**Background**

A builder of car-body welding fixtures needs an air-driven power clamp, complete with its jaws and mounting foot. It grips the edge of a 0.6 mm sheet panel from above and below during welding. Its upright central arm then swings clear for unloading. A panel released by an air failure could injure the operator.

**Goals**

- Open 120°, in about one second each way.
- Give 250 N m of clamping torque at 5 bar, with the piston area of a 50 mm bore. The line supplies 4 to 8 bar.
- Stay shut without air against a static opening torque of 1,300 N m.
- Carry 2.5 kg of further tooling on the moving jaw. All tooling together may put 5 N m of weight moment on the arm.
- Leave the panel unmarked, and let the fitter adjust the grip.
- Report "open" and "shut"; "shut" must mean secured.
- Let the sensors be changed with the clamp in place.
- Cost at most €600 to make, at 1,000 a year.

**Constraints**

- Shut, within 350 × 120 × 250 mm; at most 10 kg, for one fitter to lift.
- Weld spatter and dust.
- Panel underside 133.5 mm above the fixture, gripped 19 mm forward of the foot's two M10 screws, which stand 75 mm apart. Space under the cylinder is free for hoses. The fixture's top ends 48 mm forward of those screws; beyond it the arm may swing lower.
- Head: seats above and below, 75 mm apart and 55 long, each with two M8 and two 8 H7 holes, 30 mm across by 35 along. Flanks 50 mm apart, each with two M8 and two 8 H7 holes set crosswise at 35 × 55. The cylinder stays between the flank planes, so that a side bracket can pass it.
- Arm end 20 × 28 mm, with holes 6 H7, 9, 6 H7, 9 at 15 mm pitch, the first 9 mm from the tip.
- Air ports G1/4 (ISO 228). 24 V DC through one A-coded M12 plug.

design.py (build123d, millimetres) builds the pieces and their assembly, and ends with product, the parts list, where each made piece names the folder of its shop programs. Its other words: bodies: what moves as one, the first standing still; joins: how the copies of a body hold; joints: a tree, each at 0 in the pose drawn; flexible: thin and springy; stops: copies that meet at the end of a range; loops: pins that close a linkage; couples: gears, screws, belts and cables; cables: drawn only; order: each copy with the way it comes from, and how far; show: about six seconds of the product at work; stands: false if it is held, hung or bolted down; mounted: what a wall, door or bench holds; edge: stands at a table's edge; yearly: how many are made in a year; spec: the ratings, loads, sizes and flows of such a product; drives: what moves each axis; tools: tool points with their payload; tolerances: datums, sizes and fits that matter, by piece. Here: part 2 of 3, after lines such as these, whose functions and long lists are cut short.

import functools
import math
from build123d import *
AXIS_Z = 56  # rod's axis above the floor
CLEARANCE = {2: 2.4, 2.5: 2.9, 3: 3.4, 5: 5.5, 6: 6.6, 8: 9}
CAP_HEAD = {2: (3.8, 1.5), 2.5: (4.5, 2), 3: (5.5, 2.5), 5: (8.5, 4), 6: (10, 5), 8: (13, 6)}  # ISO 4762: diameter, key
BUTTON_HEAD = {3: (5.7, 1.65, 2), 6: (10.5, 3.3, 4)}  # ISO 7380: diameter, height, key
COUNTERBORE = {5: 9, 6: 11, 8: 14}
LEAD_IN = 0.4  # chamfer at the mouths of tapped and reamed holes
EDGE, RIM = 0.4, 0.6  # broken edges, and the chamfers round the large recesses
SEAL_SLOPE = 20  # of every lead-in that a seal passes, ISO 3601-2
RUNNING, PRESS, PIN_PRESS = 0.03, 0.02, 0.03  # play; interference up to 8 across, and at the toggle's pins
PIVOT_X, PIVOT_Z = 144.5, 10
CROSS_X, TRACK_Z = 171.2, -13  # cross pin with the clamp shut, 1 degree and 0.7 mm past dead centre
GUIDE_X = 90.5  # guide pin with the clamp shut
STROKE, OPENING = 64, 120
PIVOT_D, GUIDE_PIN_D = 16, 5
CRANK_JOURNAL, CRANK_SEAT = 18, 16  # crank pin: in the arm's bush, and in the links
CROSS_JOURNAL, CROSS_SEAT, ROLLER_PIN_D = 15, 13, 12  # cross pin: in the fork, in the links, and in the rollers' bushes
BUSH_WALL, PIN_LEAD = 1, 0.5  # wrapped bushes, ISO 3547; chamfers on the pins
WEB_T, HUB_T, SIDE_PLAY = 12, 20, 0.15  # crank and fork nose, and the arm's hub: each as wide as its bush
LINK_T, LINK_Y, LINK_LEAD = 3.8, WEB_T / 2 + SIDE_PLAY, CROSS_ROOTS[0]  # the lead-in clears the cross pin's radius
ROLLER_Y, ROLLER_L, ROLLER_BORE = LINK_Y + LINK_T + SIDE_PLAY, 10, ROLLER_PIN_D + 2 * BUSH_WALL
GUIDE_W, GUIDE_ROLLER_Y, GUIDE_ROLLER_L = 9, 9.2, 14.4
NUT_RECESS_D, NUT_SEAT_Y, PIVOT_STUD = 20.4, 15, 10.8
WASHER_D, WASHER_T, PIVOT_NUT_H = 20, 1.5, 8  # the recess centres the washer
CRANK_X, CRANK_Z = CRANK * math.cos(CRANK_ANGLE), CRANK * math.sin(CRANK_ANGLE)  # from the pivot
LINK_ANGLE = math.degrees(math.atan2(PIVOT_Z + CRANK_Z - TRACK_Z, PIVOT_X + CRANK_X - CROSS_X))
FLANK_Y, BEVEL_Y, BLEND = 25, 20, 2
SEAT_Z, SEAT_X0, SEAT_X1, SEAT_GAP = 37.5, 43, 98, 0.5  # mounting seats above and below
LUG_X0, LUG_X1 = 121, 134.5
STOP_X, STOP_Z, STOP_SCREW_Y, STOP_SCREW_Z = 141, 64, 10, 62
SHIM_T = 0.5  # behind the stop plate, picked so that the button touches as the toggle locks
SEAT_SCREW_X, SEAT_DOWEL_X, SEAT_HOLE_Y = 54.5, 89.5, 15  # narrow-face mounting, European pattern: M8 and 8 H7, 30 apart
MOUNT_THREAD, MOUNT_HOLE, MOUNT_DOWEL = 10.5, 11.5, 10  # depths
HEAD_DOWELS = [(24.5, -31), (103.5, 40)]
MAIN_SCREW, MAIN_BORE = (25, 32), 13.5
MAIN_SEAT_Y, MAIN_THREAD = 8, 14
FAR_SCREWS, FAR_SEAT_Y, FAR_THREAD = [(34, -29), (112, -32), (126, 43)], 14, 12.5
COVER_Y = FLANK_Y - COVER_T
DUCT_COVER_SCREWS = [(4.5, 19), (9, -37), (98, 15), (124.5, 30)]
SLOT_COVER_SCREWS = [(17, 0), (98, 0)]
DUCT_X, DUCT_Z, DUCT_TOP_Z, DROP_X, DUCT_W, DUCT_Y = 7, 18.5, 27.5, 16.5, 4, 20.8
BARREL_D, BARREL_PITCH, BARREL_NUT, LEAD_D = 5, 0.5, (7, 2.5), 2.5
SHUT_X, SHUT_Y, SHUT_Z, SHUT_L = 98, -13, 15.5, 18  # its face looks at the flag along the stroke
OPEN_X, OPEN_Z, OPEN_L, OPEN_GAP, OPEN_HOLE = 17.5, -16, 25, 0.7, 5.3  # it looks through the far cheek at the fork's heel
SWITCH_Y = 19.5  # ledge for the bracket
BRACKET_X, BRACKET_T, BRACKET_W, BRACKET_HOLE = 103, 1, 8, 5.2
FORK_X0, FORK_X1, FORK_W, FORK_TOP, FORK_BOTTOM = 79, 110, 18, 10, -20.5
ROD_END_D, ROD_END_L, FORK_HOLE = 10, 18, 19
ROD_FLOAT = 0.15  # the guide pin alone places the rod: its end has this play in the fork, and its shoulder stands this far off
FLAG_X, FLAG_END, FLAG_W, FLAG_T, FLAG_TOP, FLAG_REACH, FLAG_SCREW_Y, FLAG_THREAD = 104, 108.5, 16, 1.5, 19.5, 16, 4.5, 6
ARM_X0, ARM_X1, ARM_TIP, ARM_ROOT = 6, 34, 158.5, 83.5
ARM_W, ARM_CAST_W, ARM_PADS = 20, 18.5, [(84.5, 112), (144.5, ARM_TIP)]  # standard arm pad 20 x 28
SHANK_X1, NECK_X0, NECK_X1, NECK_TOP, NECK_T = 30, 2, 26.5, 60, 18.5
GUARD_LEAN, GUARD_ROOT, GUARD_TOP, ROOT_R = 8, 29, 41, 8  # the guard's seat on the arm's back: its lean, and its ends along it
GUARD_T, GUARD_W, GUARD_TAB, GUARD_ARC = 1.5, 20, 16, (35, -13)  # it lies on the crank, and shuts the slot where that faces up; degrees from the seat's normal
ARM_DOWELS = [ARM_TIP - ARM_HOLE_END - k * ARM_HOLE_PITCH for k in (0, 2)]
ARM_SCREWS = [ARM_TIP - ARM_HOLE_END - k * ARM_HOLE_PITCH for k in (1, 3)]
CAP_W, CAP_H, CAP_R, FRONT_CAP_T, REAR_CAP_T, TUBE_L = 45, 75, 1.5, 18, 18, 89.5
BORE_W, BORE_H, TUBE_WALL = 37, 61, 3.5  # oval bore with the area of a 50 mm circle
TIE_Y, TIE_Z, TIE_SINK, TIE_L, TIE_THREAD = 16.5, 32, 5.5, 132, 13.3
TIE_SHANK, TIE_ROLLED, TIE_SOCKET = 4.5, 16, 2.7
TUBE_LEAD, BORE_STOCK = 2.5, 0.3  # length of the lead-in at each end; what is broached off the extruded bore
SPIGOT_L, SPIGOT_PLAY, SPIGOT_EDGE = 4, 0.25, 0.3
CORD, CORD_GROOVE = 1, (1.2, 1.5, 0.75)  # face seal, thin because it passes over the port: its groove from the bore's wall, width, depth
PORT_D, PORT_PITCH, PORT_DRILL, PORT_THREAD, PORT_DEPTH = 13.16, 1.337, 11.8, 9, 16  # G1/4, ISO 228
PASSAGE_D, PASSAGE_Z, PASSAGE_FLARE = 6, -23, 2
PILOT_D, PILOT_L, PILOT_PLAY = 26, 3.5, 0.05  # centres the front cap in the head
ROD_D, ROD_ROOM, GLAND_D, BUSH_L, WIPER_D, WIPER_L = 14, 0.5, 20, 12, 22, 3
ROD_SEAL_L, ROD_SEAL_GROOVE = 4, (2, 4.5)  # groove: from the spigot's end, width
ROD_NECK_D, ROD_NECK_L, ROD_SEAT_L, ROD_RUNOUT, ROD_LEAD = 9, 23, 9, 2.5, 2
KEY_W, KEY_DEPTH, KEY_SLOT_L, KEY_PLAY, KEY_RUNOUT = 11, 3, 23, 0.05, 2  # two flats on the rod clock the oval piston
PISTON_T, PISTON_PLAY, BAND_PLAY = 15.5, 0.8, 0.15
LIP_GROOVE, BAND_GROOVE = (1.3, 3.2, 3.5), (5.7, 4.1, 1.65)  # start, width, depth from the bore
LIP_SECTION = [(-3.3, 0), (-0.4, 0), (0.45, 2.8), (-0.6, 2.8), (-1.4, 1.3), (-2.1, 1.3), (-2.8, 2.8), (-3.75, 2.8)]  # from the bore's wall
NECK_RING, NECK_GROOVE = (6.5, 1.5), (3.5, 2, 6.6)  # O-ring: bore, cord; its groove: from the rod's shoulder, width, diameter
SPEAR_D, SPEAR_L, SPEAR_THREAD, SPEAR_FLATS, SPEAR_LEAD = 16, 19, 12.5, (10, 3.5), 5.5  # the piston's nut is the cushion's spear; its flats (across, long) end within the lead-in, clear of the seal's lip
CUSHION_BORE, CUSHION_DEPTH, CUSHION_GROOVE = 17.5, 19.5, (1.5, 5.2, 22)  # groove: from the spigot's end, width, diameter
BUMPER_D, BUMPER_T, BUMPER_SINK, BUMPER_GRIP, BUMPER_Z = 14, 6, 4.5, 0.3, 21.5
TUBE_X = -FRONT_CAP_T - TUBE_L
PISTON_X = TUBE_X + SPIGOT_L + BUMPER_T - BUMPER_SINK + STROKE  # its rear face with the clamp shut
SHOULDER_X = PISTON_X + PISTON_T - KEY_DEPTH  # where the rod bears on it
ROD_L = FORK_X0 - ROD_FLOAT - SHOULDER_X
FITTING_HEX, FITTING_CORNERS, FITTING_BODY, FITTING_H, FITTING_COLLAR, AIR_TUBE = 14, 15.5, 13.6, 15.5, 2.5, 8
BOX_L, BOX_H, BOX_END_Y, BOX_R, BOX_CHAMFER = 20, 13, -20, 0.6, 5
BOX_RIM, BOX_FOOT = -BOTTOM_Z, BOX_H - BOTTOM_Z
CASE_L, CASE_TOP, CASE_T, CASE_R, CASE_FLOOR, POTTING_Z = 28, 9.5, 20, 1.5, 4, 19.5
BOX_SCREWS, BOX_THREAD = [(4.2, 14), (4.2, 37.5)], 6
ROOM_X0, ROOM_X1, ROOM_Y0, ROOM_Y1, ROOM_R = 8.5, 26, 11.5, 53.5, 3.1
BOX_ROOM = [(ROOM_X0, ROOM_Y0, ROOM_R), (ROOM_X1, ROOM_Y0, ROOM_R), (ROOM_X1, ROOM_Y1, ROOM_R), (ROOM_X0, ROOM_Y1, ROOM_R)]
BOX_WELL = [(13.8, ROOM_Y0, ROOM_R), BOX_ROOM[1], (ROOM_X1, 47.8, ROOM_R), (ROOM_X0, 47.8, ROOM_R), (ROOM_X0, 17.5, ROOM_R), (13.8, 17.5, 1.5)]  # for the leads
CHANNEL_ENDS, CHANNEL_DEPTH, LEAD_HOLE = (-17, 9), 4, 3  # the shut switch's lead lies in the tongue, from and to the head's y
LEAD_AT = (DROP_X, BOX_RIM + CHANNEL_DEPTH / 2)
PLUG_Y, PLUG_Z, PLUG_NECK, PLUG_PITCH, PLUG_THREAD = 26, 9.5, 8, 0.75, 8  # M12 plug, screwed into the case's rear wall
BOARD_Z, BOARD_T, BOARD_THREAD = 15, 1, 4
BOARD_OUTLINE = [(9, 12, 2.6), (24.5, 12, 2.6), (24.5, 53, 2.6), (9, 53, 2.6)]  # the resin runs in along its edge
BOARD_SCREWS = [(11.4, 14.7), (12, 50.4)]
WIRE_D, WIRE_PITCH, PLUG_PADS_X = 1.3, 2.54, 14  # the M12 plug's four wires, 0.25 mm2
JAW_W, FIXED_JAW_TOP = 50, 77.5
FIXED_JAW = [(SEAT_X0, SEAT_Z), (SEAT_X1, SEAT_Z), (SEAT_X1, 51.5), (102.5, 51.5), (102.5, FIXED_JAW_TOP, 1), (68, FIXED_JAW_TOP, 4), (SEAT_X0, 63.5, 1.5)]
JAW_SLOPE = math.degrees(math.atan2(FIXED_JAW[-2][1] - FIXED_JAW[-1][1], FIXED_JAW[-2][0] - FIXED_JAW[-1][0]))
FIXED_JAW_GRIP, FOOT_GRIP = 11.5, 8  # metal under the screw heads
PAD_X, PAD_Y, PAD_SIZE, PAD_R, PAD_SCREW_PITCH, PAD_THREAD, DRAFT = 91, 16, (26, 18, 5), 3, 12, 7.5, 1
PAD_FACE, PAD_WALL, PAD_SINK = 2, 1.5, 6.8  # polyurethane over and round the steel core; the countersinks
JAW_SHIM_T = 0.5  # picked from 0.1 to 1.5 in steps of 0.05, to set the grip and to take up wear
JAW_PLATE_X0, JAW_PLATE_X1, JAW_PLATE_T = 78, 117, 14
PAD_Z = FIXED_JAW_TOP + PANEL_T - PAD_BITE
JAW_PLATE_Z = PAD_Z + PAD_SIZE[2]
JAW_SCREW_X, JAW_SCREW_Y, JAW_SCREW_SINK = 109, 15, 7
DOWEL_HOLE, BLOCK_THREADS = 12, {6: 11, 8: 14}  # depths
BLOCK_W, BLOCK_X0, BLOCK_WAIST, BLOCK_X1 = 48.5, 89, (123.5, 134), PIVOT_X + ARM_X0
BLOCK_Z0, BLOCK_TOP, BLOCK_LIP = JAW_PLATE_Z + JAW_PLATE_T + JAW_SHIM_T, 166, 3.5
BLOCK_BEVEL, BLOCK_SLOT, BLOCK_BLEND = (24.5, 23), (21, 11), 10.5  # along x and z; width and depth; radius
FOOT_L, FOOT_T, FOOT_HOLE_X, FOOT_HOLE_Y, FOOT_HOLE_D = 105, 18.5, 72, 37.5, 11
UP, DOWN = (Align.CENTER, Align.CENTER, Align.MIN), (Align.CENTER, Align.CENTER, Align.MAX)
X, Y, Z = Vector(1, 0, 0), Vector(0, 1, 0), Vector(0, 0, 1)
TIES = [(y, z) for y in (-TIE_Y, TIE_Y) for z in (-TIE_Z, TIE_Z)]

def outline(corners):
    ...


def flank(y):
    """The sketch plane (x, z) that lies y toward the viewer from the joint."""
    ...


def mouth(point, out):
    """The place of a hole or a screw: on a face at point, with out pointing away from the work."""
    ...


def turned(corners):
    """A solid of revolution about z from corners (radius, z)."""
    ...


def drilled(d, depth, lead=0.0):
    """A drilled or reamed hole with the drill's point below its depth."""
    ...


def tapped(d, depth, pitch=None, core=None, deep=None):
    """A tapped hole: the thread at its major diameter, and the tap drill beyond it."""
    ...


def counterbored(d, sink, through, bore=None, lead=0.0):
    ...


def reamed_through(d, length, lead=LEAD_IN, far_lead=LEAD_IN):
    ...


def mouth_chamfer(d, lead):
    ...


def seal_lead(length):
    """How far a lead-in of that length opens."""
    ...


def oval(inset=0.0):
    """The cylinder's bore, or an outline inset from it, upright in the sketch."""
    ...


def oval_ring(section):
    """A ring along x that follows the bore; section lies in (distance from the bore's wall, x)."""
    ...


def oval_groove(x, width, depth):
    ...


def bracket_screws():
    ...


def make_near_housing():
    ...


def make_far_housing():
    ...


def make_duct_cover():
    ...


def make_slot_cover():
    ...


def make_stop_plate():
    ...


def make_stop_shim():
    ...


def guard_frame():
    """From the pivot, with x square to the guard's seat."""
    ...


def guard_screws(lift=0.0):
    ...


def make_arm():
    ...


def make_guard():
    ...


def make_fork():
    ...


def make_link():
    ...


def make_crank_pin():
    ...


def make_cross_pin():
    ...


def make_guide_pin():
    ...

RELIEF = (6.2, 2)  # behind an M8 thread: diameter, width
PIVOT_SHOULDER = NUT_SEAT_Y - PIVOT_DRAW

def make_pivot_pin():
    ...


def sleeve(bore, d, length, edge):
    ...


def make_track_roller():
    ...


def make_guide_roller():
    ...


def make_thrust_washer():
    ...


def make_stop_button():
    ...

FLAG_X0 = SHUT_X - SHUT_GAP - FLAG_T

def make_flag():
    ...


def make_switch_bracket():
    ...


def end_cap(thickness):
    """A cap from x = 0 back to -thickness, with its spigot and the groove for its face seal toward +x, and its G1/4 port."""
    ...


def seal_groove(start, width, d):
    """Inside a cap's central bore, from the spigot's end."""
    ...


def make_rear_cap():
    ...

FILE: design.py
def make_front_cap():
    with BuildPart() as cap:
        add(end_cap(FRONT_CAP_T))
        with Locations(mouth((-FRONT_CAP_T, 0, 0), -X)):
            Cylinder((PILOT_D - PILOT_PLAY) / 2, PILOT_L, align=UP)
        chamfer(cap.faces().sort_by(Axis.X)[0].edges(), EDGE)
        with Locations(mouth((-FRONT_CAP_T - PILOT_L, 0, 0), -X)):  # wiper and bush each stop on a shoulder
            add(reamed_through(WIPER_D, WIPER_L, far_lead=0), mode=Mode.SUBTRACT)
            Hole((ROD_D + ROD_ROOM) / 2)
        with Locations(mouth((WIPER_L - FRONT_CAP_T - PILOT_L, 0, 0), -X)):
            add(reamed_through(GLAND_D, BUSH_L, far_lead=0), mode=Mode.SUBTRACT)
        add(seal_groove(*ROD_SEAL_GROOVE, GLAND_D), mode=Mode.SUBTRACT)  # the seal is changed from the cylinder's side
        with Locations(mouth((SPIGOT_L, 0, 0), X)):
            add(mouth_chamfer(ROD_D + ROD_ROOM, LEAD_IN), mode=Mode.SUBTRACT)
        with Locations(mouth((SPIGOT_L, 0, PASSAGE_Z), X)):
            add(drilled(PASSAGE_D, SPIGOT_L + FRONT_CAP_T / 2, PASSAGE_FLARE), mode=Mode.SUBTRACT)
    return cap.part


def make_tube():
    with BuildPart() as tube:  # the bore is sized to H11
        with BuildSketch(Plane.YZ):
            add(oval(-TUBE_WALL))
            add(oval(), mode=Mode.SUBTRACT)
        extrude(amount=TUBE_L)
        for x, way in ((0, 1), (TUBE_L, -1)):
            with BuildSketch(Plane.YZ.offset(x)):
                add(oval(-seal_lead(TUBE_LEAD)))
            extrude(amount=way * TUBE_LEAD, taper=SEAL_SLOPE, mode=Mode.SUBTRACT)
    return tube.part


def piston_grooves():
    start, width, depth = LIP_GROOVE
    return [LIP_GROOVE, BAND_GROOVE, (PISTON_T - start - width, width, depth)]


def key_slot():
    with BuildSketch() as slot:
        SlotOverall(KEY_SLOT_L, KEY_W)
    return slot.sketch


def make_piston():
    with BuildPart() as piston:
        with BuildSketch(Plane.YZ):
            add(oval(PISTON_PLAY / 2))
        extrude(amount=PISTON_T)
        for groove in piston_grooves():
            add(oval_groove(*groove), mode=Mode.SUBTRACT)
        with BuildSketch(Plane.YZ.offset(PISTON_T)):
            add(key_slot())
        extrude(amount=-KEY_DEPTH, mode=Mode.SUBTRACT)
        with BuildSketch(Plane.YZ.offset(PISTON_T)):
            add(key_slot())
            offset(amount=LEAD_IN)
        extrude(amount=-LEAD_IN, taper=45, mode=Mode.SUBTRACT)
        with Locations(mouth((PISTON_T - KEY_DEPTH, 0, 0), X)):
            add(reamed_through(ROD_NECK_D, PISTON_T, far_lead=0), mode=Mode.SUBTRACT)
    return piston.part


def spear_profile():
    r = SPEAR_D / 2
    return [(0, 0), (r - EDGE, 0), (r, EDGE), (r, SPEAR_L - SPEAR_LEAD), (r - seal_lead(SPEAR_LEAD), SPEAR_L), (0, SPEAR_L)]


def make_piston_nut():
    across, length = SPEAR_FLATS
    with BuildPart() as nut:
        add(turned(spear_profile()))
        with Locations(mouth((0, 0, 0), -Z)):
            add(tapped(8, SPEAR_THREAD), mode=Mode.SUBTRACT)
        with Locations(*[(0, side * (across + SPEAR_D) / 2, SPEAR_L) for side in (1, -1)]):
            Box(SPEAR_D, SPEAR_D, length, align=DOWN, mode=Mode.SUBTRACT)
    return nut.part


def make_piston_seal():
    return oval_ring(outline(LIP_SECTION))


def rod_profile():
    """From the piston's shoulder: M8 behind the piston, a plain end in the fork. The gland goes on over that end."""
    r, neck, stub, end = (ROD_D - 2 * RUNNING) / 2, (ROD_NECK_D - RUNNING) / 2, (ROD_END_D - ROD_FLOAT) / 2, ROD_L + ROD_END_L
    return [(0, -ROD_NECK_L), (3.1, -ROD_NECK_L), (4, 0.9 - ROD_NECK_L), (4, -ROD_SEAT_L - 1), (neck, -ROD_SEAT_L), (neck, 0), (r - 0.2, 0), (r, 0.2),
            (r, ROD_L - ROD_LEAD), (r - seal_lead(ROD_LEAD), ROD_L), (stub, ROD_L), (stub, end - 0.8), (stub - 0.8, end), (0, end)]


ROD_PIN = GUIDE_X - SHOULDER_X


def make_rod():
    with BuildPart() as rod:
        add(turned(rod_profile()))
        start, width, floor = NECK_GROOVE
        with Locations((0, 0, -start - width)):
            add(sleeve(floor, ROD_D, width, 0), mode=Mode.SUBTRACT)
        with BuildSketch(Plane.XZ):
            with Locations(*[(side * ((KEY_W - KEY_PLAY) / 2 + KEY_RUNOUT), 0) for side in (1, -1)]):
                SlotCenterToCenter(2 * KEY_DEPTH, 2 * KEY_RUNOUT, rotation=90)
        extrude(amount=ROD_D, both=True, mode=Mode.SUBTRACT)
        with Locations(mouth((0, 0, ROD_PIN), Y)):  # parallel to the flats, for the guide pin
            Cylinder(GUIDE_PIN_D / 2, ROD_D, mode=Mode.SUBTRACT)
    return rod.part


def tie_profile(thread_d):
    r, head = TIE_SHANK / 2, CAP_HEAD[5][0] / 2
    rolled = [(thread_d / 2, 0.5 - TIE_L), (thread_d / 2, TIE_ROLLED - TIE_L)] + [(r, TIE_ROLLED - TIE_L)] * (thread_d != TIE_SHANK)
    return [(0, -TIE_L), (r - 0.3, -TIE_L), *rolled, (r, 0), (head, 0), (head, 4.6), (head - 0.4, 5), (0, 5)]


def make_tie_bolt():
    with BuildPart() as bolt:
        add(turned(tie_profile(5)))  # M5, rolled up from the shank
        with BuildSketch(Plane.XY.offset(5)):
            RegularPolygon(CAP_HEAD[5][1] / 2, 6, major_radius=False)
        extrude(amount=-TIE_SOCKET, mode=Mode.SUBTRACT)
    return bolt.part


def make_bumper():
    with BuildPart() as bumper:
        with BuildSketch():
            Circle((BUMPER_D + BUMPER_GRIP) / 2)
        extrude(amount=BUMPER_T, taper=DRAFT)
        fillet(bumper.faces().sort_by(Axis.Z)[-1].edges(), 1)
    return bumper.part


# ---- Sensor box
def case_outline():
    with BuildSketch() as sketch:
        add(outline([(0, CASE_TOP, CASE_R), (CASE_L, CASE_TOP, CASE_R), (CASE_L, BOX_FOOT, CASE_R), (0, BOX_FOOT, BOX_R)]))
    return sketch.sketch


def tongue_outline():
    return outline([(0, BOX_RIM), (BOX_L, BOX_RIM), (BOX_L, BOX_FOOT - BOX_CHAMFER, BOX_R), (BOX_L - BOX_CHAMFER, BOX_FOOT, BOX_R), (0, BOX_FOOT, BOX_R)])


@functools.cache
def box_hollow():
    with BuildPart() as hollow:
        for corners, floor in ((BOX_ROOM, BOARD_Z), (BOX_WELL, CASE_FLOOR)):
            with BuildSketch(Plane.XY.offset(floor)):
                add(outline(corners))
            extrude(amount=CASE_T - floor)
    return hollow.part


LEAD_HOLE_L = CASE_FLOOR + FLANK_Y - CHANNEL_ENDS[1] + DUCT_W / 2


def make_sensor_box():
    with BuildPart() as box:
        with BuildSketch():
            add(tongue_outline())
        extrude(amount=BOX_END_Y - FLANK_Y)
        chamfer(box.faces().sort_by(Axis.Z)[0].edges(), EDGE)
        with BuildSketch():
            add(case_outline())
        extrude(amount=CASE_T)
        chamfer(box.faces().sort_by(Axis.Z)[-1].edges(), EDGE)
        add(box_hollow(), mode=Mode.SUBTRACT)
        with BuildSketch(Plane.XZ.offset(-BOX_RIM)):
            with Locations((DROP_X, sum(CHANNEL_ENDS) / 2 - FLANK_Y)):
                SlotOverall(CHANNEL_ENDS[1] - CHANNEL_ENDS[0], DUCT_W, rotation=90)
        extrude(amount=-CHANNEL_DEPTH, mode=Mode.SUBTRACT)
        with Locations((*LEAD_AT, CASE_FLOOR)):
            add(drilled(LEAD_HOLE, LEAD_HOLE_L), mode=Mode.SUBTRACT)
        with Locations((OPEN_X, -OPEN_Z)):
            Cylinder(BARREL_D / 2, CASE_FLOOR, align=UP, mode=Mode.SUBTRACT)  # M5 x 0.5
        with Locations(*BOX_SCREWS):
            Cylinder(CLEARANCE[3] / 2, CASE_T, align=UP, mode=Mode.SUBTRACT)
        with Locations(*[(x, y, BOARD_Z) for x, y in BOARD_SCREWS]):
            add(tapped(2, BOARD_THREAD), mode=Mode.SUBTRACT)
        with Locations(mouth((0, PLUG_Y, PLUG_Z), -X)):
            add(reamed_through(PLUG_NECK, ROOM_X0, far_lead=0), mode=Mode.SUBTRACT)  # M8 x 0.75
    return box.part


OPEN_REAR = FORK_W / 2 + OPEN_GAP + OPEN_L - FLANK_Y  # the open switch's rear end, in the box


def make_potting():
    with BuildPart() as resin:  # it covers the board and every joint, and seals the switch, the lead and the plug in
        add(box_hollow())
        split(bisect_by=Plane.XY.offset(POTTING_Z), keep=Keep.BOTTOM)
        with BuildSketch(Plane.XY.offset(BOARD_Z)):
            add(outline(BOARD_OUTLINE))
        extrude(amount=BOARD_T, mode=Mode.SUBTRACT)
        with Locations(*[(x, y, BOARD_Z + BOARD_T) for x, y in BOARD_SCREWS]):
            Cylinder(CAP_HEAD[2][0] / 2, 2, align=UP, mode=Mode.SUBTRACT)
        with Locations((OPEN_X, -OPEN_Z)):
            Cylinder(BARREL_D / 2, OPEN_REAR, align=UP, mode=Mode.SUBTRACT)
    return resin.part


def make_board():
    with BuildPart() as board:
        with BuildSketch():
            add(outline(BOARD_OUTLINE))
            with Locations(*BOARD_SCREWS):
                Circle(CLEARANCE[2] / 2, mode=Mode.SUBTRACT)
        extrude(amount=BOARD_T)
    return board.part


# ---- Tooling, in the head's coordinates
def slope_mouth(side):
    """Where a counterbore opens in the fixed jaw's slope, with x up the slope."""
    rise = (SEAT_SCREW_X - SEAT_X0) * math.tan(math.radians(JAW_SLOPE))
    return Plane(origin=(SEAT_SCREW_X, side * SEAT_HOLE_Y, FIXED_JAW[-1][1] + rise)).rotated((0, -JAW_SLOPE, 0))


MOUTH_RADII, MOUTH_DEPTH = (COUNTERBORE[8] / 2 / math.cos(math.radians(JAW_SLOPE)), COUNTERBORE[8] / 2), 1.2


def make_fixed_jaw():
    with BuildPart() as jaw:
        with BuildSketch(flank(0)):
            add(outline(FIXED_JAW))
        extrude(amount=JAW_W / 2, both=True)
        chamfer([e for f in jaw.faces().filter_by(Axis.Y) for e in f.edges()], EDGE)
        for side in (1, -1):
            with Locations((SEAT_SCREW_X, side * SEAT_HOLE_Y, FIXED_JAW_TOP)):
                add(counterbored(8, FIXED_JAW_TOP - SEAT_Z - FIXED_JAW_GRIP, FIXED_JAW_TOP - SEAT_Z), mode=Mode.SUBTRACT)
            for depth in (-EDGE, MOUTH_DEPTH):  # the chamfer round its mouth
                with BuildSketch(slope_mouth(side).offset(-depth)):
                    Ellipse(*[r + EDGE - depth for r in MOUTH_RADII])
            loft(mode=Mode.SUBTRACT)
            with Locations(mouth((SEAT_DOWEL_X, side * SEAT_HOLE_Y, SEAT_Z), -Z)):
                add(drilled(8 - PRESS, DOWEL_HOLE, LEAD_IN), mode=Mode.SUBTRACT)
    return jaw.part


def block_plan():
    side = [(BLOCK_X0, BLOCK_W / 2), (BLOCK_WAIST[0], BLOCK_W / 2), (BLOCK_WAIST[1], ARM_W / 2, BLOCK_BLEND), (BLOCK_X1, ARM_W / 2)]
    return side + [(x, -y, *radius) for x, y, *radius in reversed(side)]


def make_jaw_block():
    low = BLOCK_Z0 - BLOCK_LIP
    with BuildPart() as block:
        with BuildSketch(Plane.XY.offset(low)):
            add(outline(block_plan()))
            with Locations((BLOCK_X0, 0)):
                Rectangle(2 * BLOCK_SLOT[1], BLOCK_SLOT[0], mode=Mode.SUBTRACT)
        extrude(amount=BLOCK_TOP - low)
        with BuildSketch(flank(0)):
            add(outline([(BLOCK_X0, BLOCK_TOP - BLOCK_BEVEL[1]), (BLOCK_X0 + BLOCK_BEVEL[0], BLOCK_TOP), (BLOCK_X0, BLOCK_TOP)]))
            add(outline([(BLOCK_X0, low), (JAW_PLATE_X1, low), (JAW_PLATE_X1, BLOCK_Z0), (BLOCK_X0, BLOCK_Z0)]))  # rebate for the jaw plate
        extrude(amount=BLOCK_W, both=True, mode=Mode.SUBTRACT)
        ends, fronts = block.faces().filter_by(Axis.Z).sort_by(Axis.Z), block.faces().filter_by(Axis.X).group_by(Axis.X)
        bevel = block.faces().filter_by(lambda f: f.normal_at().X < -0.1 and f.normal_at().Z > 0.1)
        lengthwise = ShapeList([ends[-1], *fronts[0], *bevel]).edges().filter_by(Axis.Y, reverse=True)
        chamfer([*lengthwise, *ends[0].edges(), *fronts[-1].edges()], EDGE)  # all square edges but those that the jaw plate covers
        with Locations(*[mouth((BLOCK_X1, 0, PIVOT_Z + z), X) for z in ARM_SCREWS]):
            add(tapped(8, BLOCK_THREADS[8]), mode=Mode.SUBTRACT)
        with Locations(*[mouth((BLOCK_X1, 0, PIVOT_Z + z), X) for z in ARM_DOWELS]):
            add(drilled(6 - PRESS, DOWEL_HOLE, LEAD_IN), mode=Mode.SUBTRACT)
        with Locations(*[mouth((JAW_SCREW_X, side * JAW_SCREW_Y, BLOCK_Z0), -Z) for side in (1, -1)]):
            add(tapped(6, BLOCK_THREADS[6]), mode=Mode.SUBTRACT)
        with Locations(mouth((JAW_SCREW_X, 0, BLOCK_Z0), -Z)):
            add(drilled(6 - PRESS, DOWEL_HOLE, LEAD_IN), mode=Mode.SUBTRACT)
    return block.part


def pad_screws():
    return [(PAD_X + along * PAD_SCREW_PITCH / 2, side * PAD_Y) for side in (-1, 1) for along in (-1, 1)]


def make_jaw_plate():
    with BuildPart() as plate:
        with Locations(((JAW_PLATE_X0 + JAW_PLATE_X1) / 2, 0, JAW_PLATE_Z)):
            Box(JAW_PLATE_X1 - JAW_PLATE_X0, JAW_W, JAW_PLATE_T, align=UP)
        chamfer(plate.edges().filter_by(Axis.Z, reverse=True), EDGE)
        with Locations(*[mouth((JAW_SCREW_X, side * JAW_SCREW_Y, JAW_PLATE_Z), -Z) for side in (1, -1)]):
            add(counterbored(6, JAW_SCREW_SINK, JAW_PLATE_T), mode=Mode.SUBTRACT)
        with Locations((JAW_SCREW_X, 0, JAW_PLATE_Z + JAW_PLATE_T)):
            add(reamed_through(6, JAW_PLATE_T), mode=Mode.SUBTRACT)
        with Locations(*[mouth((x, y, JAW_PLATE_Z), -Z) for x, y in pad_screws()]):
            add(tapped(3, PAD_THREAD), mode=Mode.SUBTRACT)
    return plate.part


def make_jaw_shim():
    with BuildPart() as shim:
        with BuildSketch():
            with Locations((BLOCK_X0, 0)):
                Rectangle(JAW_PLATE_X1 - BLOCK_X0 - 1, BLOCK_W, align=(Align.MIN, Align.CENTER))
                Rectangle(2 * BLOCK_SLOT[1], BLOCK_SLOT[0], mode=Mode.SUBTRACT)
            offset(amount=-EDGE)  # its corners stay behind the block's chamfers
            with Locations(*[(JAW_SCREW_X, y) for y in (-JAW_SCREW_Y, 0, JAW_SCREW_Y)]):
                Circle(CLEARANCE[6] / 2, mode=Mode.SUBTRACT)
        extrude(amount=JAW_SHIM_T)
    return shim.part


PAD_CORE_T = PAD_SIZE[2] - PAD_FACE


def pad_core_outline():
    with BuildSketch() as sketch:
        RectangleRounded(PAD_SIZE[0] - 2 * PAD_WALL, PAD_SIZE[1] - 2 * PAD_WALL, PAD_R - PAD_WALL)
    return sketch.sketch


def make_pad_core():
    with BuildPart() as core:  # the screws seat in it
        with BuildSketch(Plane.XY.offset(PAD_FACE)):
            add(pad_core_outline())
        extrude(amount=PAD_CORE_T)
        with Locations(*[mouth((along * PAD_SCREW_PITCH / 2, 0, PAD_FACE), -Z) for along in (-1, 1)]):
            add(reamed_through(CLEARANCE[3], PAD_CORE_T, (PAD_SINK - CLEARANCE[3]) / 2, 0), mode=Mode.SUBTRACT)
    return core.part

def pad_blank():
    with BuildPart() as blank:
        with BuildSketch(Plane.XY.offset(PAD_SIZE[2])):
            RectangleRounded(*PAD_SIZE[:2], PAD_R)
        extrude(amount=-PAD_SIZE[2], taper=DRAFT)
    return blank.part


def make_pad():
    with BuildPart() as pad:
        add(pad_blank())
        with BuildSketch(Plane.XY.offset(PAD_FACE)):
            add(pad_core_outline())
        extrude(amount=PAD_CORE_T, mode=Mode.SUBTRACT)
        with GridLocations(PAD_SCREW_PITCH, 0, 2, 1):  # the screw heads lie below the gripping face
            Cone(PAD_SINK / 2 + 0.2, PAD_SINK / 2 + 0.1, PAD_FACE, align=UP, mode=Mode.SUBTRACT)
    return pad.part


def make_foot_plate():
    with BuildPart() as plate:
        with Locations(((SEAT_X0 + SEAT_X1) / 2, 0, -SEAT_Z)):
            Box(SEAT_X1 - SEAT_X0, FOOT_L, FOOT_T, align=DOWN)
        chamfer(plate.edges().filter_by(Axis.Z, reverse=True), EDGE)
        for side in (1, -1):
            with Locations((FOOT_HOLE_X, side * FOOT_HOLE_Y, -SEAT_Z)):
                add(reamed_through(FOOT_HOLE_D, FOOT_T), mode=Mode.SUBTRACT)
            with Locations((SEAT_DOWEL_X, side * SEAT_HOLE_Y, -SEAT_Z)):
                add(reamed_through(8 - PRESS, FOOT_T), mode=Mode.SUBTRACT)
            with Locations(mouth((SEAT_SCREW_X, side * SEAT_HOLE_Y, -SEAT_Z - FOOT_T), -Z)):
                add(counterbored(8, FOOT_T - FOOT_GRIP, FOOT_T), mode=Mode.SUBTRACT)
    return plate.part


# ---- Bought parts
def screw(d, length, head, key, key_depth):
    """head: corners (radius, z) from the shank out and up to the head's top."""
    tip = min(0.6, 0.12 * d)
    with BuildPart() as bolt:
        add(turned([(0, -length), (d / 2 - tip, -length), (d / 2, tip - length), *head, (0, head[-1][1])]))
        with BuildSketch(Plane.XY.offset(head[-1][1])):
            RegularPolygon(key / 2, 6, major_radius=False)
        extrude(amount=-key_depth, mode=Mode.SUBTRACT)
    return bolt.part


def make_cap_screw(d, length):
    r = CAP_HEAD[d][0] / 2
    return screw(d, length, [(d / 2, 0), (r, 0), (r, 0.9 * d), (r - 0.09 * d, d)], CAP_HEAD[d][1], 0.55 * d)


def make_button_screw(d, length):
    wide, high, key = BUTTON_HEAD[d]
    return screw(d, length, [(d / 2, 0), (wide / 2, 0), (wide / 2, 0.15 * high), (0.42 * wide, 0.7 * high, 0.6 * d), (0.4 * d, high)], key, 0.6 * high)


def make_countersunk_screw(length):
    return screw(3, length, [(1.5, -1.86), (3.36, 0)], 2, 1.3)


def make_dowel(d, length):
    return turned([(0, 0), (0.4 * d, 0), (d / 2, 0.1 * d), (d / 2, length - 0.1 * d), (0.4 * d, length), (0, length)])


def make_nut(d, flats, hexagon, height=0.0):
    """With height, a lock nut with a nylon insert."""
    with BuildPart() as nut:
        with BuildSketch():
            RegularPolygon(flats / 2, 6, major_radius=False)
        extrude(amount=hexagon)
        if height:
            Cylinder(flats / 2 - 0.4, height, align=UP)
            fillet(nut.edges().sort_by(Axis.Z)[-1], 0.9)
        Hole(d / 2)
    return nut.part


def make_wrapped_bush(bore, length):
    od, lead = bore + 2 * BUSH_WALL, 0.6  # at 20 degrees
    with BuildPart() as bush:
        Cylinder(od / 2, length, align=UP)
        chamfer(bush.edges().filter_by(GeomType.CIRCLE), lead, lead * math.tan(math.radians(20)), reference=bush.faces().filter_by(GeomType.CYLINDER)[0])
        Hole(bore / 2)
        chamfer(bush.edges().filter_by(GeomType.CIRCLE).group_by(SortBy.RADIUS)[0], 0.2)
        with Locations((0, -od / 2, 0)):  # its joint
            Box(0.1 + 0.008 * od, od, length, align=UP, mode=Mode.SUBTRACT)
    return bush.part


def make_rod_seal():
    r, w, h = ROD_D / 2, (GLAND_D - ROD_D) / 2, ROD_SEAL_L
    return turned([(r + 0.1, 0), (r + w - 0.1, 0), (r + w + 0.25, 0.85 * h), (r + w - 0.6, h), (r + w / 2, 0.5 * h), (r + 0.6, h), (r - 0.25, 0.85 * h)])


def make_wiper():
    r, w, h = ROD_D / 2, (WIPER_D - ROD_D) / 2, WIPER_L
    return turned([(r + 0.8, 0), (r + w, 0), (r + w, h), (r + w - 1, h), (r + w - 1.2, 1.5), (r + 0.6, h), (r - 0.15, h)])


def make_cushion_seal():
    r, (_, h, d) = SPEAR_D / 2, CUSHION_GROOVE
    return turned([(r + 0.9, 0), (d / 2, 0), (d / 2, h - 0.2), (d / 2 - 1, h - 0.2), (r + 1.6, 0.45 * h), (r + 0.6, h - 0.6), (r - 0.2, h - 1)])


def make_o_ring():
    with BuildPart() as ring:
        Torus(sum(NECK_RING) / 2, NECK_RING[1] / 2)
    return ring.part


def make_tube_seal():
    return oval_ring(Face(Wire.make_circle(CORD / 2)).moved(Location((CORD_GROOVE[0] + CORD_GROOVE[1] / 2, 0))))  # laid into the oval groove


def make_guide_band():
    start, width, depth = BAND_GROOVE
    with BuildPart() as band:
        with BuildSketch(Plane.YZ):
            add(oval(BAND_PLAY))
            add(oval(depth), mode=Mode.SUBTRACT)
            with Locations((BORE_W / 2, 0)):
                Rectangle(2 * width, 1, mode=Mode.SUBTRACT)  # its joint
        extrude(amount=width - 0.1)
    return band.part


def make_fitting_body():
    with BuildPart() as body:
        Cylinder(FITTING_BODY / 2, FITTING_H, align=UP)
        chamfer(body.faces().sort_by(Axis.Z)[-1].edges(), 0.4)
        with BuildSketch():
            RegularPolygon(FITTING_HEX / 2, 6, major_radius=False, rotation=30)
            Circle(FITTING_CORNERS / 2, mode=Mode.INTERSECT)  # it turns clear of the head
        extrude(amount=5)
        Cylinder(PORT_D / 2, 7, align=DOWN)  # G1/4
        chamfer(body.faces().sort_by(Axis.Z)[0].edges(), 0.8)
        with BuildSketch():  # the bore takes a hexagon key
            RegularPolygon(PASSAGE_D / 2, 6, major_radius=False)
        extrude(amount=FITTING_H, both=True, mode=Mode.SUBTRACT)
        with Locations((0, 0, FITTING_H)):
            Cylinder(AIR_TUBE / 2 + 0.1, FITTING_H - 1.5, align=DOWN, mode=Mode.SUBTRACT)
            Cylinder(AIR_TUBE / 2 + 0.95, 6, align=DOWN, mode=Mode.SUBTRACT)
        with Locations((0, 0, FITTING_H - 3.5)):  # keeps the collar in
            Cylinder(AIR_TUBE / 2 + 1.6, 2.5, align=DOWN, mode=Mode.SUBTRACT)
    return body.part


def make_fitting_collar():
    r, top = AIR_TUBE / 2, FITTING_H + FITTING_COLLAR
    return turned([(r + 0.1, FITTING_H - 4.5), (r + 1.5, FITTING_H - 4.5), (r + 1.5, FITTING_H - 3.5), (r + 0.93, FITTING_H - 3.5), (r + 0.93, FITTING_H + 0.8),
                   (r + 2.5, FITTING_H + 0.8), (r + 2.5, top, 0.6), (r + 0.1, top)])


def make_barrel_switch(length):
    with BuildPart() as switch:  # from its sensing face
        Cylinder(BARREL_D / 2, length, align=DOWN)
        chamfer(switch.edges().filter_by(GeomType.CIRCLE), 0.3)
    return switch.part


def make_m12_plug():
    with BuildPart() as plug:  # IEC 61076-2-101, A-coded
        Cylinder(12 / 2, 13, align=UP)
        chamfer(plug.faces().sort_by(Axis.Z)[-1].edges(), 0.5)
        Cylinder(PLUG_NECK / 2, PLUG_THREAD, align=DOWN)
        with BuildSketch(Plane.XY.offset(13)):
            Circle(8.4 / 2)
            with Locations((0, 4.2)):
                Circle(0.7, mode=Mode.SUBTRACT)  # key
        extrude(amount=-9, mode=Mode.SUBTRACT)
        with Locations((0, 0, 4)):
            with PolarLocations(2.5, 4, 45):
                Cylinder(0.5, 7, align=UP)
    return plug.part


def at(x=0.0, y=0.0, z=0.0, out=None):
    """A place in the product, from the head's coordinates; out is the way that the piece's z points."""
    return mouth((x, y, z + AXIS_Z), out) if out is not None else Location((x, y, z + AXIS_Z))


def spot(x, y, z):
    return [x, y, z + AXIS_Z]


SIDES = (-1, 1)  # near, far

if __name__ == "__main__":
    pivot, crank_pin, cross_pin = at(PIVOT_X, 0, PIVOT_Z), at(PIVOT_X + CRANK_X, 0, PIVOT_Z + CRANK_Z), at(CROSS_X, 0, TRACK_Z)
    ports = [at(x, 0, -CAP_H / 2) * Rot(180, 0, 0) for x in (-FRONT_CAP_T / 2, TUBE_X - REAR_CAP_T / 2)]
    box, front_spigot, rear_spigot = at(0, FLANK_Y) * Rot(-90, 0, 0), -FRONT_CAP_T - SPIGOT_L, TUBE_X + SPIGOT_L
    slot_cover, link, track_roller, guide_roller = make_slot_cover(), make_link(), make_track_roller(), make_guide_roller()
    thrust_washer, piston_seal, tube_seal, bumper, pad, pad_core = make_thrust_washer(), make_piston_seal(), make_tube_seal(), make_bumper(), make_pad(), make_pad_core()
    cover_screw, seat_screw, seat_dowel, jaw_dowel = make_cap_screw(2.5, 6), make_cap_screw(8, 20), make_dowel(8, 20), make_dowel(6, 20)
    assembly = Compound(children=[
        at() * make_near_housing(),  # Near housing-1
        at() * make_far_housing(),  # Far housing-1
        *[at(x, -20, z, Y) * make_dowel(6, 40) for x, z in HEAD_DOWELS],  # Housing dowel
        at(MAIN_SCREW[0], -MAIN_SEAT_Y, MAIN_SCREW[1], -Y) * seat_screw,  # Main screw-1
        *[at(x, FAR_SEAT_Y, z, Y) * make_cap_screw(6, 25) for x, z in FAR_SCREWS],  # Housing screw
        at(0, -COVER_Y) * make_duct_cover(),  # Duct cover-1
        *[at(0, y) * slot_cover for y in (-COVER_Y, FLANK_Y)],  # Slot cover
        *[at(x, s * FLANK_Y, z, s * Y) * cover_screw for s in SIDES for x, z in DUCT_COVER_SCREWS * (s < 0) + SLOT_COVER_SCREWS],  # Cover screw
        at(LUG_X1, 0, STOP_SCREW_Z) * make_stop_shim(),  # Stop shim-1
        at(LUG_X1 + SHIM_T, 0, STOP_SCREW_Z) * make_stop_plate(),  # Stop plate-1
        *[at(LUG_X0, s * STOP_SCREW_Y, STOP_SCREW_Z, -X) * make_button_screw(6, 18) for s in SIDES],  # Stop screw
        pivot * Rot(90, 0, 0) * make_pivot_pin(),  # Pivot pin-1
        *[at(PIVOT_X, s * (HUB_T + SIDE_PLAY) / 2, PIVOT_Z, s * Y) * thrust_washer for s in SIDES],  # Thrust washer
        *[at(PIVOT_X, s * NUT_SEAT_Y, PIVOT_Z, s * Y) * sleeve(8.4, WASHER_D, WASHER_T, 0) for s in SIDES],  # Pivot washer
        *[at(PIVOT_X, s * (NUT_SEAT_Y + WASHER_T), PIVOT_Z, s * Y) * make_nut(8, 13, 5.5, PIVOT_NUT_H) for s in SIDES],  # Pivot nut
        pivot * make_arm(),  # Arm-1
        pivot * Pos(0, -HUB_T / 2) * Rot(-90, 0, 0) * make_wrapped_bush(PIVOT_D, HUB_T),  # Pivot bush-1
        crank_pin * Pos(0, WEB_T / 2) * Rot(90, 0, 0) * make_wrapped_bush(CRANK_JOURNAL, WEB_T),  # Crank bush-1
        at(PIVOT_X + NECK_X0, 0, STOP_Z, -X) * make_stop_button(),  # Stop button-1
        pivot * guard_frame() * make_guard(),  # Guard-1
        *[pivot * place * make_button_screw(3, 6) for place in guard_screws(GUARD_T)],  # Guard screw
        crank_pin * Rot(90, 0, 0) * make_crank_pin(),  # Crank pin-1
        *[cross_pin * Pos(0, s * LINK_Y) * Rot(0, -LINK_ANGLE, 0) * Rot(s * 90, 0, 0) * link for s in SIDES],  # Link
        at(GUIDE_X) * make_fork(),  # Fork-1
        cross_pin * Rot(90, 0, 0) * make_cross_pin(),  # Cross pin-1
        *[at(CROSS_X, s * ROLLER_Y, TRACK_Z, s * Y) * track_roller for s in SIDES],  # Track roller
        *[at(CROSS_X, s * ROLLER_Y, TRACK_Z, s * Y) * make_wrapped_bush(ROLLER_PIN_D, ROLLER_L) for s in SIDES],  # Roller bush
        at(GUIDE_X, out=Y) * make_guide_pin(),  # Guide pin-1
        *[at(GUIDE_X, s * GUIDE_ROLLER_Y, 0, s * Y) * guide_roller for s in SIDES],  # Guide roller
        at(FLAG_X0, 0, FORK_TOP) * make_flag(),  # Flag-1
        *[at(FLAG_X, s * FLAG_SCREW_Y, FORK_TOP + FLAG_T) * make_cap_screw(3, 6) for s in SIDES],  # Flag screw
        at(-FRONT_CAP_T) * Rot(0, 0, 180) * make_front_cap(),  # Front cap-1
        at(TUBE_X) * make_tube(),  # Tube-1
        at(TUBE_X) * make_rear_cap(),  # Rear cap-1
        *[at(x + s * CORD_GROOVE[2] / 2) * tube_seal for x, s in ((-FRONT_CAP_T, 1), (TUBE_X, -1))],  # Tube seal
        *[at(TUBE_X - REAR_CAP_T + TIE_SINK, y, z, -X) * make_tie_bolt() for y, z in TIES],  # Tie bolt
        *[place * make_fitting_body() for place in ports],  # Air fitting
        *[place * make_fitting_collar() for place in ports],  # Fitting collar
        at(front_spigot + sum(ROD_SEAL_GROOVE), out=-X) * make_rod_seal(),  # Rod seal-1
        at(PILOT_L - WIPER_L, out=-X) * sleeve(ROD_D, GLAND_D, BUSH_L, 0.4),  # Rod bush-1
        at(PILOT_L - WIPER_L, out=X) * make_wiper(),  # Wiper-1
        at(rear_spigot - sum(CUSHION_GROOVE[:2]), out=X) * make_cushion_seal(),  # Cushion seal-1
        *[at(rear_spigot - BUMPER_SINK, 0, s * BUMPER_Z, X) * bumper for s in SIDES],  # Bumper
        at(SHOULDER_X) * Rot(0, 90, 0) * make_rod(),  # Rod-1
        at(PISTON_X) * make_piston(),  # Piston-1
        at(PISTON_X + PISTON_T - LIP_GROOVE[0] - LIP_GROOVE[1]) * piston_seal,  # Piston seal-1
        at(PISTON_X + LIP_GROOVE[0] + LIP_GROOVE[1]) * Rot(0, 0, 180) * piston_seal,  # Piston seal-2
        at(PISTON_X + BAND_GROOVE[0] + 0.05) * make_guide_band(),  # Guide band-1
        at(SHOULDER_X - NECK_GROOVE[0] - NECK_GROOVE[1] / 2, out=X) * make_o_ring(),  # Piston O-ring-1
        at(PISTON_X, out=-X) * make_piston_nut(),  # Piston nut-1
        at(BRACKET_X, -SWITCH_Y - BRACKET_T, SHUT_Z) * Rot(-90, 0, 0) * make_switch_bracket(),  # Switch bracket-1
        *[at(x, -SWITCH_Y - BRACKET_T, z, -Y) * make_cap_screw(2, 5) for x, z in bracket_screws()],  # Switch screw
        at(SHUT_X, SHUT_Y, SHUT_Z, -X) * make_barrel_switch(SHUT_L),  # Shut switch-1
        *[at(BRACKET_X + BRACKET_T * (s > 0), SHUT_Y, SHUT_Z) * Rot(0, s * 90, 0) * make_nut(BARREL_D, *BARREL_NUT) for s in SIDES],  # Switch nut
        box * make_sensor_box(),  # Sensor box-1
        at(OPEN_X, FORK_W / 2 + OPEN_GAP, OPEN_Z, -Y) * make_barrel_switch(OPEN_L),  # Open switch-1
        box * mouth((0, PLUG_Y, PLUG_Z), -X) * make_m12_plug(),  # M12 connector-1
        box * Pos(0, 0, BOARD_Z) * make_board(),  # Board-1
        *[box * Pos(x, y, BOARD_Z + BOARD_T) * make_cap_screw(2, 4) for x, y in BOARD_SCREWS],  # Board screw
        box * make_potting(),  # Potting-1
        *[box * Pos(x, y, CASE_T) * make_cap_screw(3, 25) for x, y in BOX_SCREWS],  # Box screw
        at() * make_fixed_jaw(),  # Fixed jaw-1
        at() * make_foot_plate(),  # Foot plate-1
        *[at(SEAT_SCREW_X, s * SEAT_HOLE_Y, SEAT_Z + FIXED_JAW_GRIP) * seat_screw for s in SIDES],  # Fixed jaw screw
        *[at(SEAT_SCREW_X, s * SEAT_HOLE_Y, -SEAT_Z - FOOT_GRIP, -Z) * make_cap_screw(8, 16) for s in SIDES],  # Foot screw
        *[at(SEAT_DOWEL_X, s * SEAT_HOLE_Y, up * (SEAT_Z - MOUNT_DOWEL), up * Z) * seat_dowel for up in (1, -1) for s in SIDES],  # Seat dowel
        at() * make_jaw_block(),  # Jaw block-1
        *[at(PIVOT_X + ARM_X1, 0, PIVOT_Z + z, X) * make_cap_screw(8, 40) for z in ARM_SCREWS],  # Arm screw
        *[at(BLOCK_X1 - 10, 0, PIVOT_Z + z, X) * jaw_dowel for z in ARM_DOWELS],  # Jaw dowel
        at(JAW_SCREW_X, 0, BLOCK_Z0 - 10) * jaw_dowel,  # Jaw dowel-3
        at(z=BLOCK_Z0 - JAW_SHIM_T) * make_jaw_shim(),  # Jaw shim-1
        at() * make_jaw_plate(),  # Jaw plate-1
        *[at(JAW_SCREW_X, s * JAW_SCREW_Y, JAW_PLATE_Z + JAW_SCREW_SINK, -Z) * make_cap_screw(6, 16) for s in SIDES],  # Jaw plate screw
        *[at(PAD_X, s * PAD_Y, PAD_Z) * pad for s in SIDES],  # Pad
        *[at(PAD_X, s * PAD_Y, PAD_Z) * pad_core for s in SIDES],  # Pad core
        *[at(x, y, PAD_Z + PAD_FACE, -Z) * make_countersunk_screw(8) for x, y in pad_screws()],  # Pad screw
    ])


def made(name, material, finish, **more):
    return {name: {"folder": name.lower().replace(" ", "_"), "material": material, "finish": finish, **more}}


def thread(male, d, pitch, start, end):
    return {"male": male, "d": d, "pitch": pitch, "from": start, "to": end}


def port_thread(cap):
    return thread(False, PORT_D, PORT_PITCH, [-cap / 2, 0, -CAP_H / 2], [-cap / 2, 0, PORT_THREAD - CAP_H / 2])


def copies(name, *numbers):
    return [f"{name}-{n}" for n in numbers]


def put(names, way=None, travel=30, **more):
    names = [names] if isinstance(names, str) else names
    return {"put": names, **({"from": list(way), "travel": travel} if way is not None else {}), **more}


WRAPPED = {"material": "mild steel strip with sintered bronze and PTFE lining", "finish": "tin-plated steel"}
AIR_FITTING = "push-in air fitting G1/4 with a PTFE sealing ring on its thread, 8 mm tube, short, 10 bar"
NBR = {"material": "rubber NBR", "finish": "black rubber"}
LEAD_Y, SHUT_REAR, U_TURN = -(COVER_Y + DUCT_Y) / 2, SHUT_X + SHUT_L, 7.7


def lead(d, finish, *stations):
    """A cable through stations (point, heading) in the head's coordinates."""
    return {"d": d, "finish": finish, "through": [["frame", spot(*point), list(way)] for point, way in stations]}


def in_box(x, y, z):
    return x, FLANK_Y + z, -y


def barrel_switch(length, reach):
    return {"bought": f"inductive proximity sensor M5 x 0.5 x {length}, IP67, 10-30 V, PNP, 100 mA, range {reach} mm", "material": "stainless steel", "finish": "nickel",
            "grams": 4, "threads": [thread(True, BARREL_D, BARREL_PITCH, [0, 0, 0], [0, 0, -length])]}


product = {
    "name": "Pneumatic toggle clamp, 50 mm bore, with gripper jaws",
    "yearly": 1000,
    "pieces": {
        **made("Near housing", "alloy steel 42CrMo4", "blackened steel"),
        **made("Far housing", "alloy steel 42CrMo4", "blackened steel"),
        **made("Duct cover", "steel DC01", "blackened steel"),
        **made("Slot cover", "steel DC01", "blackened steel"),
        **made("Stop plate", "steel C45", "steel"),
        **made("Pivot pin", "alloy steel 42CrMo4", "steel",
               threads=[thread(True, 8, 1.25, [0, 0, s * (PIVOT_SHOULDER + RELIEF[1])], [0, 0, s * (NUT_SEAT_Y + PIVOT_STUD)]) for s in SIDES]),
        **made("Thrust washer", "spring steel", "steel"),
        **made("Arm", "alloy steel 42CrMo4", "blackened steel"),
        **made("Stop button", "alloy steel 42CrMo4", "steel"),
        **made("Crank pin", "bearing steel 100Cr6", "steel"),
        **made("Link", "alloy steel 42CrMo4", "steel"),
        **made("Fork", "alloy steel 42CrMo4", "blackened steel"),
        **made("Cross pin", "bearing steel 100Cr6", "steel"),
        **made("Track roller", "bearing steel 100Cr6", "steel"),
        **made("Guide pin", "case-hardening steel 16MnCr5", "steel"),
        **made("Guide roller", "phosphor bronze", "bronze"),
        **made("Flag", "steel DC01", "zinc steel"),
        **made("Front cap", "aluminium 6061-T6", "aluminium", threads=[port_thread(FRONT_CAP_T)]),
        **made("Tube", "aluminium 6063-T6", "#e3e5e2 anodised aluminium"),
        **made("Rear cap", "aluminium 6061-T6", "aluminium", threads=[port_thread(REAR_CAP_T)]),
        **made("Bumper", "TPU", "#b5391c plastic"),  # 95 Shore A, as the pads
        **made("Tie bolt", "bolt steel 23MnB4", "blackened steel", threads=[thread(True, 5, 0.8, [0, 0, TIE_ROLLED - TIE_L], [0, 0, -TIE_L])]),
        **made("Rod", "alloy steel 42CrMo4", "chrome", threads=[thread(True, 8, 1.25, [0, 0, -ROD_SEAT_L - ROD_RUNOUT], [0, 0, -ROD_NECK_L])]),
        **made("Piston", "aluminium 6061-T6", "aluminium"),
        **made("Piston seal", "rubber NBR", "black rubber"),
        **made("Sensor box", "aluminium 6061-T6", "#1b1b1d anodised aluminium",
               threads=[thread(False, PLUG_NECK, PLUG_PITCH, [0, PLUG_Y, PLUG_Z], [ROOM_X0, PLUG_Y, PLUG_Z]),
                        thread(False, BARREL_D, BARREL_PITCH, [OPEN_X, -OPEN_Z, 0], [OPEN_X, -OPEN_Z, CASE_FLOOR])]),
        **made("Board", "FR4", "green"),
        **made("Fixed jaw", "brass C360", "brass"),
        **made("Foot plate", "mild steel S235", "steel"),
        **made("Jaw block", "steel C45", "steel"),
        **made("Jaw plate", "aluminium 6061-T6", "aluminium"),
        **made("Pad", "TPU", "#b5391c plastic"),
        **made("Stop shim", "spring steel", "steel"),
        **made("Jaw shim", "spring steel", "steel"),
        **made("Pad core", "mild steel S235", "steel"),
        **made("Piston nut", "brass C360", "brass", threads=[thread(False, 8, 1.25, [0, 0, 0], [0, 0, SPEAR_THREAD])]),
        **made("Guard", "steel DC01", "blackened steel"),
        **made("Switch bracket", "steel DC01", "zinc steel"),
        "Housing dowel": {"bought": "ISO2338 6x40"},
        "Seat dowel": {"bought": "ISO2338 8x20"},
        "Jaw dowel": {"bought": "ISO2338 6x20"},
        # Socket screws are class 12.9, button and countersunk ones 10.9; all screws, the piston nut and the M12 plug go in with medium thread locker.
        **{name: {"bought": size, "finish": "blackened steel"} for name, size in {
            "Main screw": "ISO4762 M8x20", "Housing screw": "ISO4762 M6x25", "Cover screw": "ISO4762 M2.5x6", "Stop screw": "ISO7380 M6x18",
            "Flag screw": "ISO4762 M3x6", "Switch screw": "ISO4762 M2x5", "Box screw": "ISO4762 M3x25", "Board screw": "ISO4762 M2x4",
            "Fixed jaw screw": "ISO4762 M8x20", "Foot screw": "ISO4762 M8x16", "Arm screw": "ISO4762 M8x40", "Jaw plate screw": "ISO4762 M6x16",
            "Pad screw": "ISO10642 M3x8", "Guard screw": "ISO7380 M3x6"}.items()},
        "Pivot washer": {"bought": "plain washer 8.4 x 20 x 1.5", "material": "steel", "finish": "blackened steel"},
        "Pivot nut": {"bought": "nylon-insert lock nut M8, DIN 985, yellow zinc", "material": "steel", "finish": "brass", "threads": [thread(False, 8, 1.25, [0, 0, 0], [0, 0, PIVOT_NUT_H])]},
        # The lining bears 250 MPa at rest. 1300 N m, taken at the pads, puts 49.5 kN on the links and 74 kN on the pivot.
        "Pivot bush": {"bought": "wrapped composite bush 16 x 18 x 20", **WRAPPED, "grams": 8},  # 231 MPa
        "Crank bush": {"bought": "wrapped composite bush 18 x 20 x 12", **WRAPPED, "grams": 5.4},  # 229 MPa
        "Roller bush": {"bought": "wrapped composite bush 12 x 14 x 10", **WRAPPED, "grams": 3.06},  # 206 MPa
        "Tube seal": {"bought": "O-ring 56 x 1, NBR 70", **NBR},
        "Piston O-ring": {"bought": "ORING 6.5x1.5", "material": "rubber NBR"},
        "Rod seal": {"bought": "pneumatic rod lip seal 14 x 20 x 4, NBR", **NBR},
        "Cushion seal": {"bought": "pneumatic cushion seal 16 x 22 x 5.2 with check valve action, NBR", **NBR},
        "Wiper": {"bought": "press-in rod wiper 14 x 22 x 3, NBR on a steel ring", **NBR},
        "Rod bush": {"bought": "sintered bronze bush 14 x 20 x 12", "material": "sintered bronze", "finish": "bronze"},
        "Guide band": {"bought": "PTFE guide tape 4 x 1.5, cut to length", "material": "PTFE", "finish": "#7a5c3c plastic", "flexible": True},
        "Air fitting": {"bought": AIR_FITTING, "material": "brass", "finish": "nickel", "grams": 19, "threads": [thread(True, PORT_D, PORT_PITCH, [0, 0, 0], [0, 0, -7])]},
        "Fitting collar": {"bought": AIR_FITTING, "material": "pom", "finish": "black plastic", "grams": 0.4},
        "Shut switch": barrel_switch(SHUT_L, 0.8),
        "Open switch": barrel_switch(OPEN_L, 1.5),
        "Switch nut": {"bought": "sensor lock nut M5 x 0.5, 7 across flats", "material": "brass", "finish": "nickel", "threads": [thread(False, 5, BARREL_PITCH, [0, 0, 0], [0, 0, BARREL_NUT[1]])]},
        "M12 connector": {"bought": "M12 x 1 male connector, A-coded, 4 pins, screw-in neck M8 x 0.75, 60 V 4 A", "material": "brass", "finish": "nickel", "grams": 9,
                          "threads": [thread(True, PLUG_NECK, PLUG_PITCH, [0, 0, 0], [0, 0, -PLUG_THREAD])]},
        "Potting": {"bought": "clear two-part silicone potting compound", "material": "silicone", "finish": "clear"},
    },
    "bodies": {
        "frame": ["Near housing-1"],
        "piston": ["Fork-1", "Rod-1", "Piston-1", *copies("Piston seal", 1, 2), "Guide band-1", "Piston O-ring-1", "Piston nut-1", "Guide pin-1", "Flag-1",
                   *copies("Flag screw", 1, 2)],
        "arm": ["Arm-1", "Pivot bush-1", "Crank bush-1", "Stop button-1", "Guard-1", *copies("Guard screw", 1, 2), "Jaw block-1", "Jaw shim-1", "Jaw plate-1",
                *copies("Arm screw", 1, 2), *copies("Jaw dowel", 1, 2, 3), *copies("Jaw plate screw", 1, 2), *copies("Pad", 1, 2), *copies("Pad core", 1, 2),
                *copies("Pad screw", 1, 2, 3, 4)],
        "links": [*copies("Link", 1, 2), "Crank pin-1", "Cross pin-1"],
        **{f"{side} track roller": [f"Track roller-{n}", f"Roller bush-{n}"] for n, side in ((1, "near"), (2, "far"))},
        **{f"{side} guide roller": [f"Guide roller-{n}"] for n, side in ((1, "near"), (2, "far"))},
    },
    "joins": [
        *[[dowel, "Far housing-1", "press"] for dowel in copies("Housing dowel", 1, 2)],
        *[[dowel, "Fixed jaw-1", "press"] for dowel in copies("Seat dowel", 1, 2)],
        *[[dowel, "Foot plate-1", "press"] for dowel in copies("Seat dowel", 3, 4)],
        *[[dowel, "Jaw block-1", "press"] for dowel in copies("Jaw dowel", 1, 2, 3)],
        *[[piece, "Arm-1", "press"] for piece in ("Pivot bush-1", "Crank bush-1", "Stop button-1")],
        *[[pin, link, "press"] for pin in ("Crank pin-1", "Cross pin-1") for link in copies("Link", 1, 2)],
        *[["Guide pin-1", piece, "press"] for piece in ("Fork-1", "Rod-1")],
        *[[f"Roller bush-{n}", f"Track roller-{n}", "press"] for n in (1, 2)],
        *[[piece, "Front cap-1", "press"] for piece in ("Rod bush-1", "Wiper-1")],
        *[[bumper, "Rear cap-1", "press"] for bumper in copies("Bumper", 1, 2)],
        *[[f"Pad-{n}", f"Pad core-{n}", "overmould"] for n in (1, 2)],
        ["Potting-1", "Sensor box-1", "glue"],
    ],
    "joints": [
        {"name": "stroke", "type": "slide", "on": "frame", "moves": "piston", "at": spot(GUIDE_X, 0, 0), "axis": [1, 0, 0], "range": [-STROKE, 0]},
        {"name": "swing", "type": "hinge", "on": "frame", "moves": "arm", "at": spot(PIVOT_X, 0, PIVOT_Z), "axis": [0, 1, 0], "range": [-0.1, OPENING + 0.5]},
        {"name": "links", "type": "hinge", "on": "piston", "moves": "links", "at": spot(CROSS_X, 0, TRACK_Z), "axis": [0, 1, 0]},
        *[{"name": f"{side} {body}", "type": "hinge", "on": on, "moves": f"{side} {body}", "at": spot(x, s * y, z), "axis": [0, 1, 0]}
          for body, on, x, y, z in (("track roller", "links", CROSS_X, ROLLER_Y + ROLLER_L / 2, TRACK_Z), ("guide roller", "piston", GUIDE_X, GUIDE_ROLLER_Y + GUIDE_ROLLER_L / 2, 0))
          for s, side in zip(SIDES, ("near", "far"))],
    ],
    "loops": [{"between": ["links", "arm"], "at": spot(PIVOT_X + CRANK_X, 0, PIVOT_Z + CRANK_Z), "axis": [0, 1, 0]}],
    "couples": [{"follows": f"{side} guide roller", "drive": "stroke", "between": [f"Guide roller-{n}", f"{side.capitalize()} housing-1"], "friction": True}
                for n, side in ((1, "near"), (2, "far"))],
    "stops": [{"joint": "stroke", "at": 0, "between": ["Track roller-1", "Near housing-1"]}, {"joint": "stroke", "at": -STROKE, "between": ["Piston-1", "Bumper-1"]}],
    # 1963 mm2 at 5 and at 8 bar. Opening, the rod leaves 1809 mm2 and 905 N; one rating stands for both ways
    "drives": [{"joint": "stroke", "by": ["Tube-1", "Piston-1"], "rated": 982, "peak": 1571, "speed": 80}],
    # The toggle runs in grease. The jaw shim sets the grip, up to the 250 N m that 5 bar locks; a thicker panel takes a shim that much thinner.
    "tools": [{"on": "Jaw plate-1", "at": spot(PAD_X, 0, FIXED_JAW_TOP), "payload_kg": 2.5}],

    # Air: 4 to 8 bar from the fixture's 5/2 valve; the rear port shuts the clamp, the front port opens it. The fixture's stop circuit vents both.
    # 24 V DC, 0.25 A from the fixture on M12 pins 1 and 3, by the plug's wires to J1; fuse F1 and diode D1 feed both switches.
    # Shut switch: lead in the duct and the box's tongue to J2, output on M12 pin 4. Open switch: lead to J3, output on M12 pin 2. Each drives a lamp and up to 100 mA.
    # All leads are soldered through the board and potted with it: box, plug and both switches are changed as one unit, with the clamp left on its fixture.
    "cables": [
        lead(LEAD_D, "black rubber", ((SHUT_REAR, SHUT_Y, SHUT_Z), (1, 0, 0)),
             ((SHUT_REAR + U_TURN, (SHUT_Y + LEAD_Y) / 2, (SHUT_Z + DUCT_TOP_Z) / 2), (0, LEAD_Y - SHUT_Y, DUCT_TOP_Z - SHUT_Z)),
             ((SHUT_REAR, LEAD_Y, DUCT_TOP_Z), (-1, 0, 0)), ((104, LEAD_Y, DUCT_TOP_Z), (-1, 0, 0)), ((95, LEAD_Y, 23), (-10, 0, -9)), ((86, LEAD_Y, DUCT_Z), (-1, 0, 0)),
             ((16, LEAD_Y, DUCT_Z), (-1, 0, 0)), ((DUCT_X, LEAD_Y, 9.5), (0, 0, -1)), ((DUCT_X, LEAD_Y, -21), (0, 0, -1)), ((11.5, LEAD_Y, -29.5), (1, 0, -1)),
             ((15.8, -20.8, -37), (1, 3, -5)), ((DROP_X, -13, -43.3), (0, 2, -1)), ((DROP_X, -7, -LEAD_AT[1]), (0, 1, 0)), (in_box(*LEAD_AT, BOARD_Z), (0, 1, 0))),
        lead(LEAD_D, "black rubber", *[(in_box(OPEN_X, -OPEN_Z, z), (0, 1, 0)) for z in (OPEN_REAR, BOARD_Z)]),
        *[lead(WIRE_D, colour, (in_box(PLUG_THREAD, PLUG_Y + across * WIRE_PITCH / 2, PLUG_Z - row * WIRE_D / 2), (1, 0, 0)),
               (in_box(PLUG_PADS_X + row * WIRE_PITCH / 2, PLUG_Y + across * WIRE_PITCH / 2, BOARD_Z), (0, 1, 0)))
          for colour, row, across in (("brown plastic", -1, 1), ("white plastic", 1, 1), ("blue plastic", -1, -1), ("black plastic", 1, -1))],
    ],
    "order": [
        {"group": "arm", "steps": [put("Arm-1"), put(["Pivot bush-1", "Crank bush-1"], -Y), put("Stop button-1", -X), put("Guard-1", X),
                                   put(copies("Guard screw", 1, 2), X.rotate(Axis.Y, -GUARD_LEAN))]},
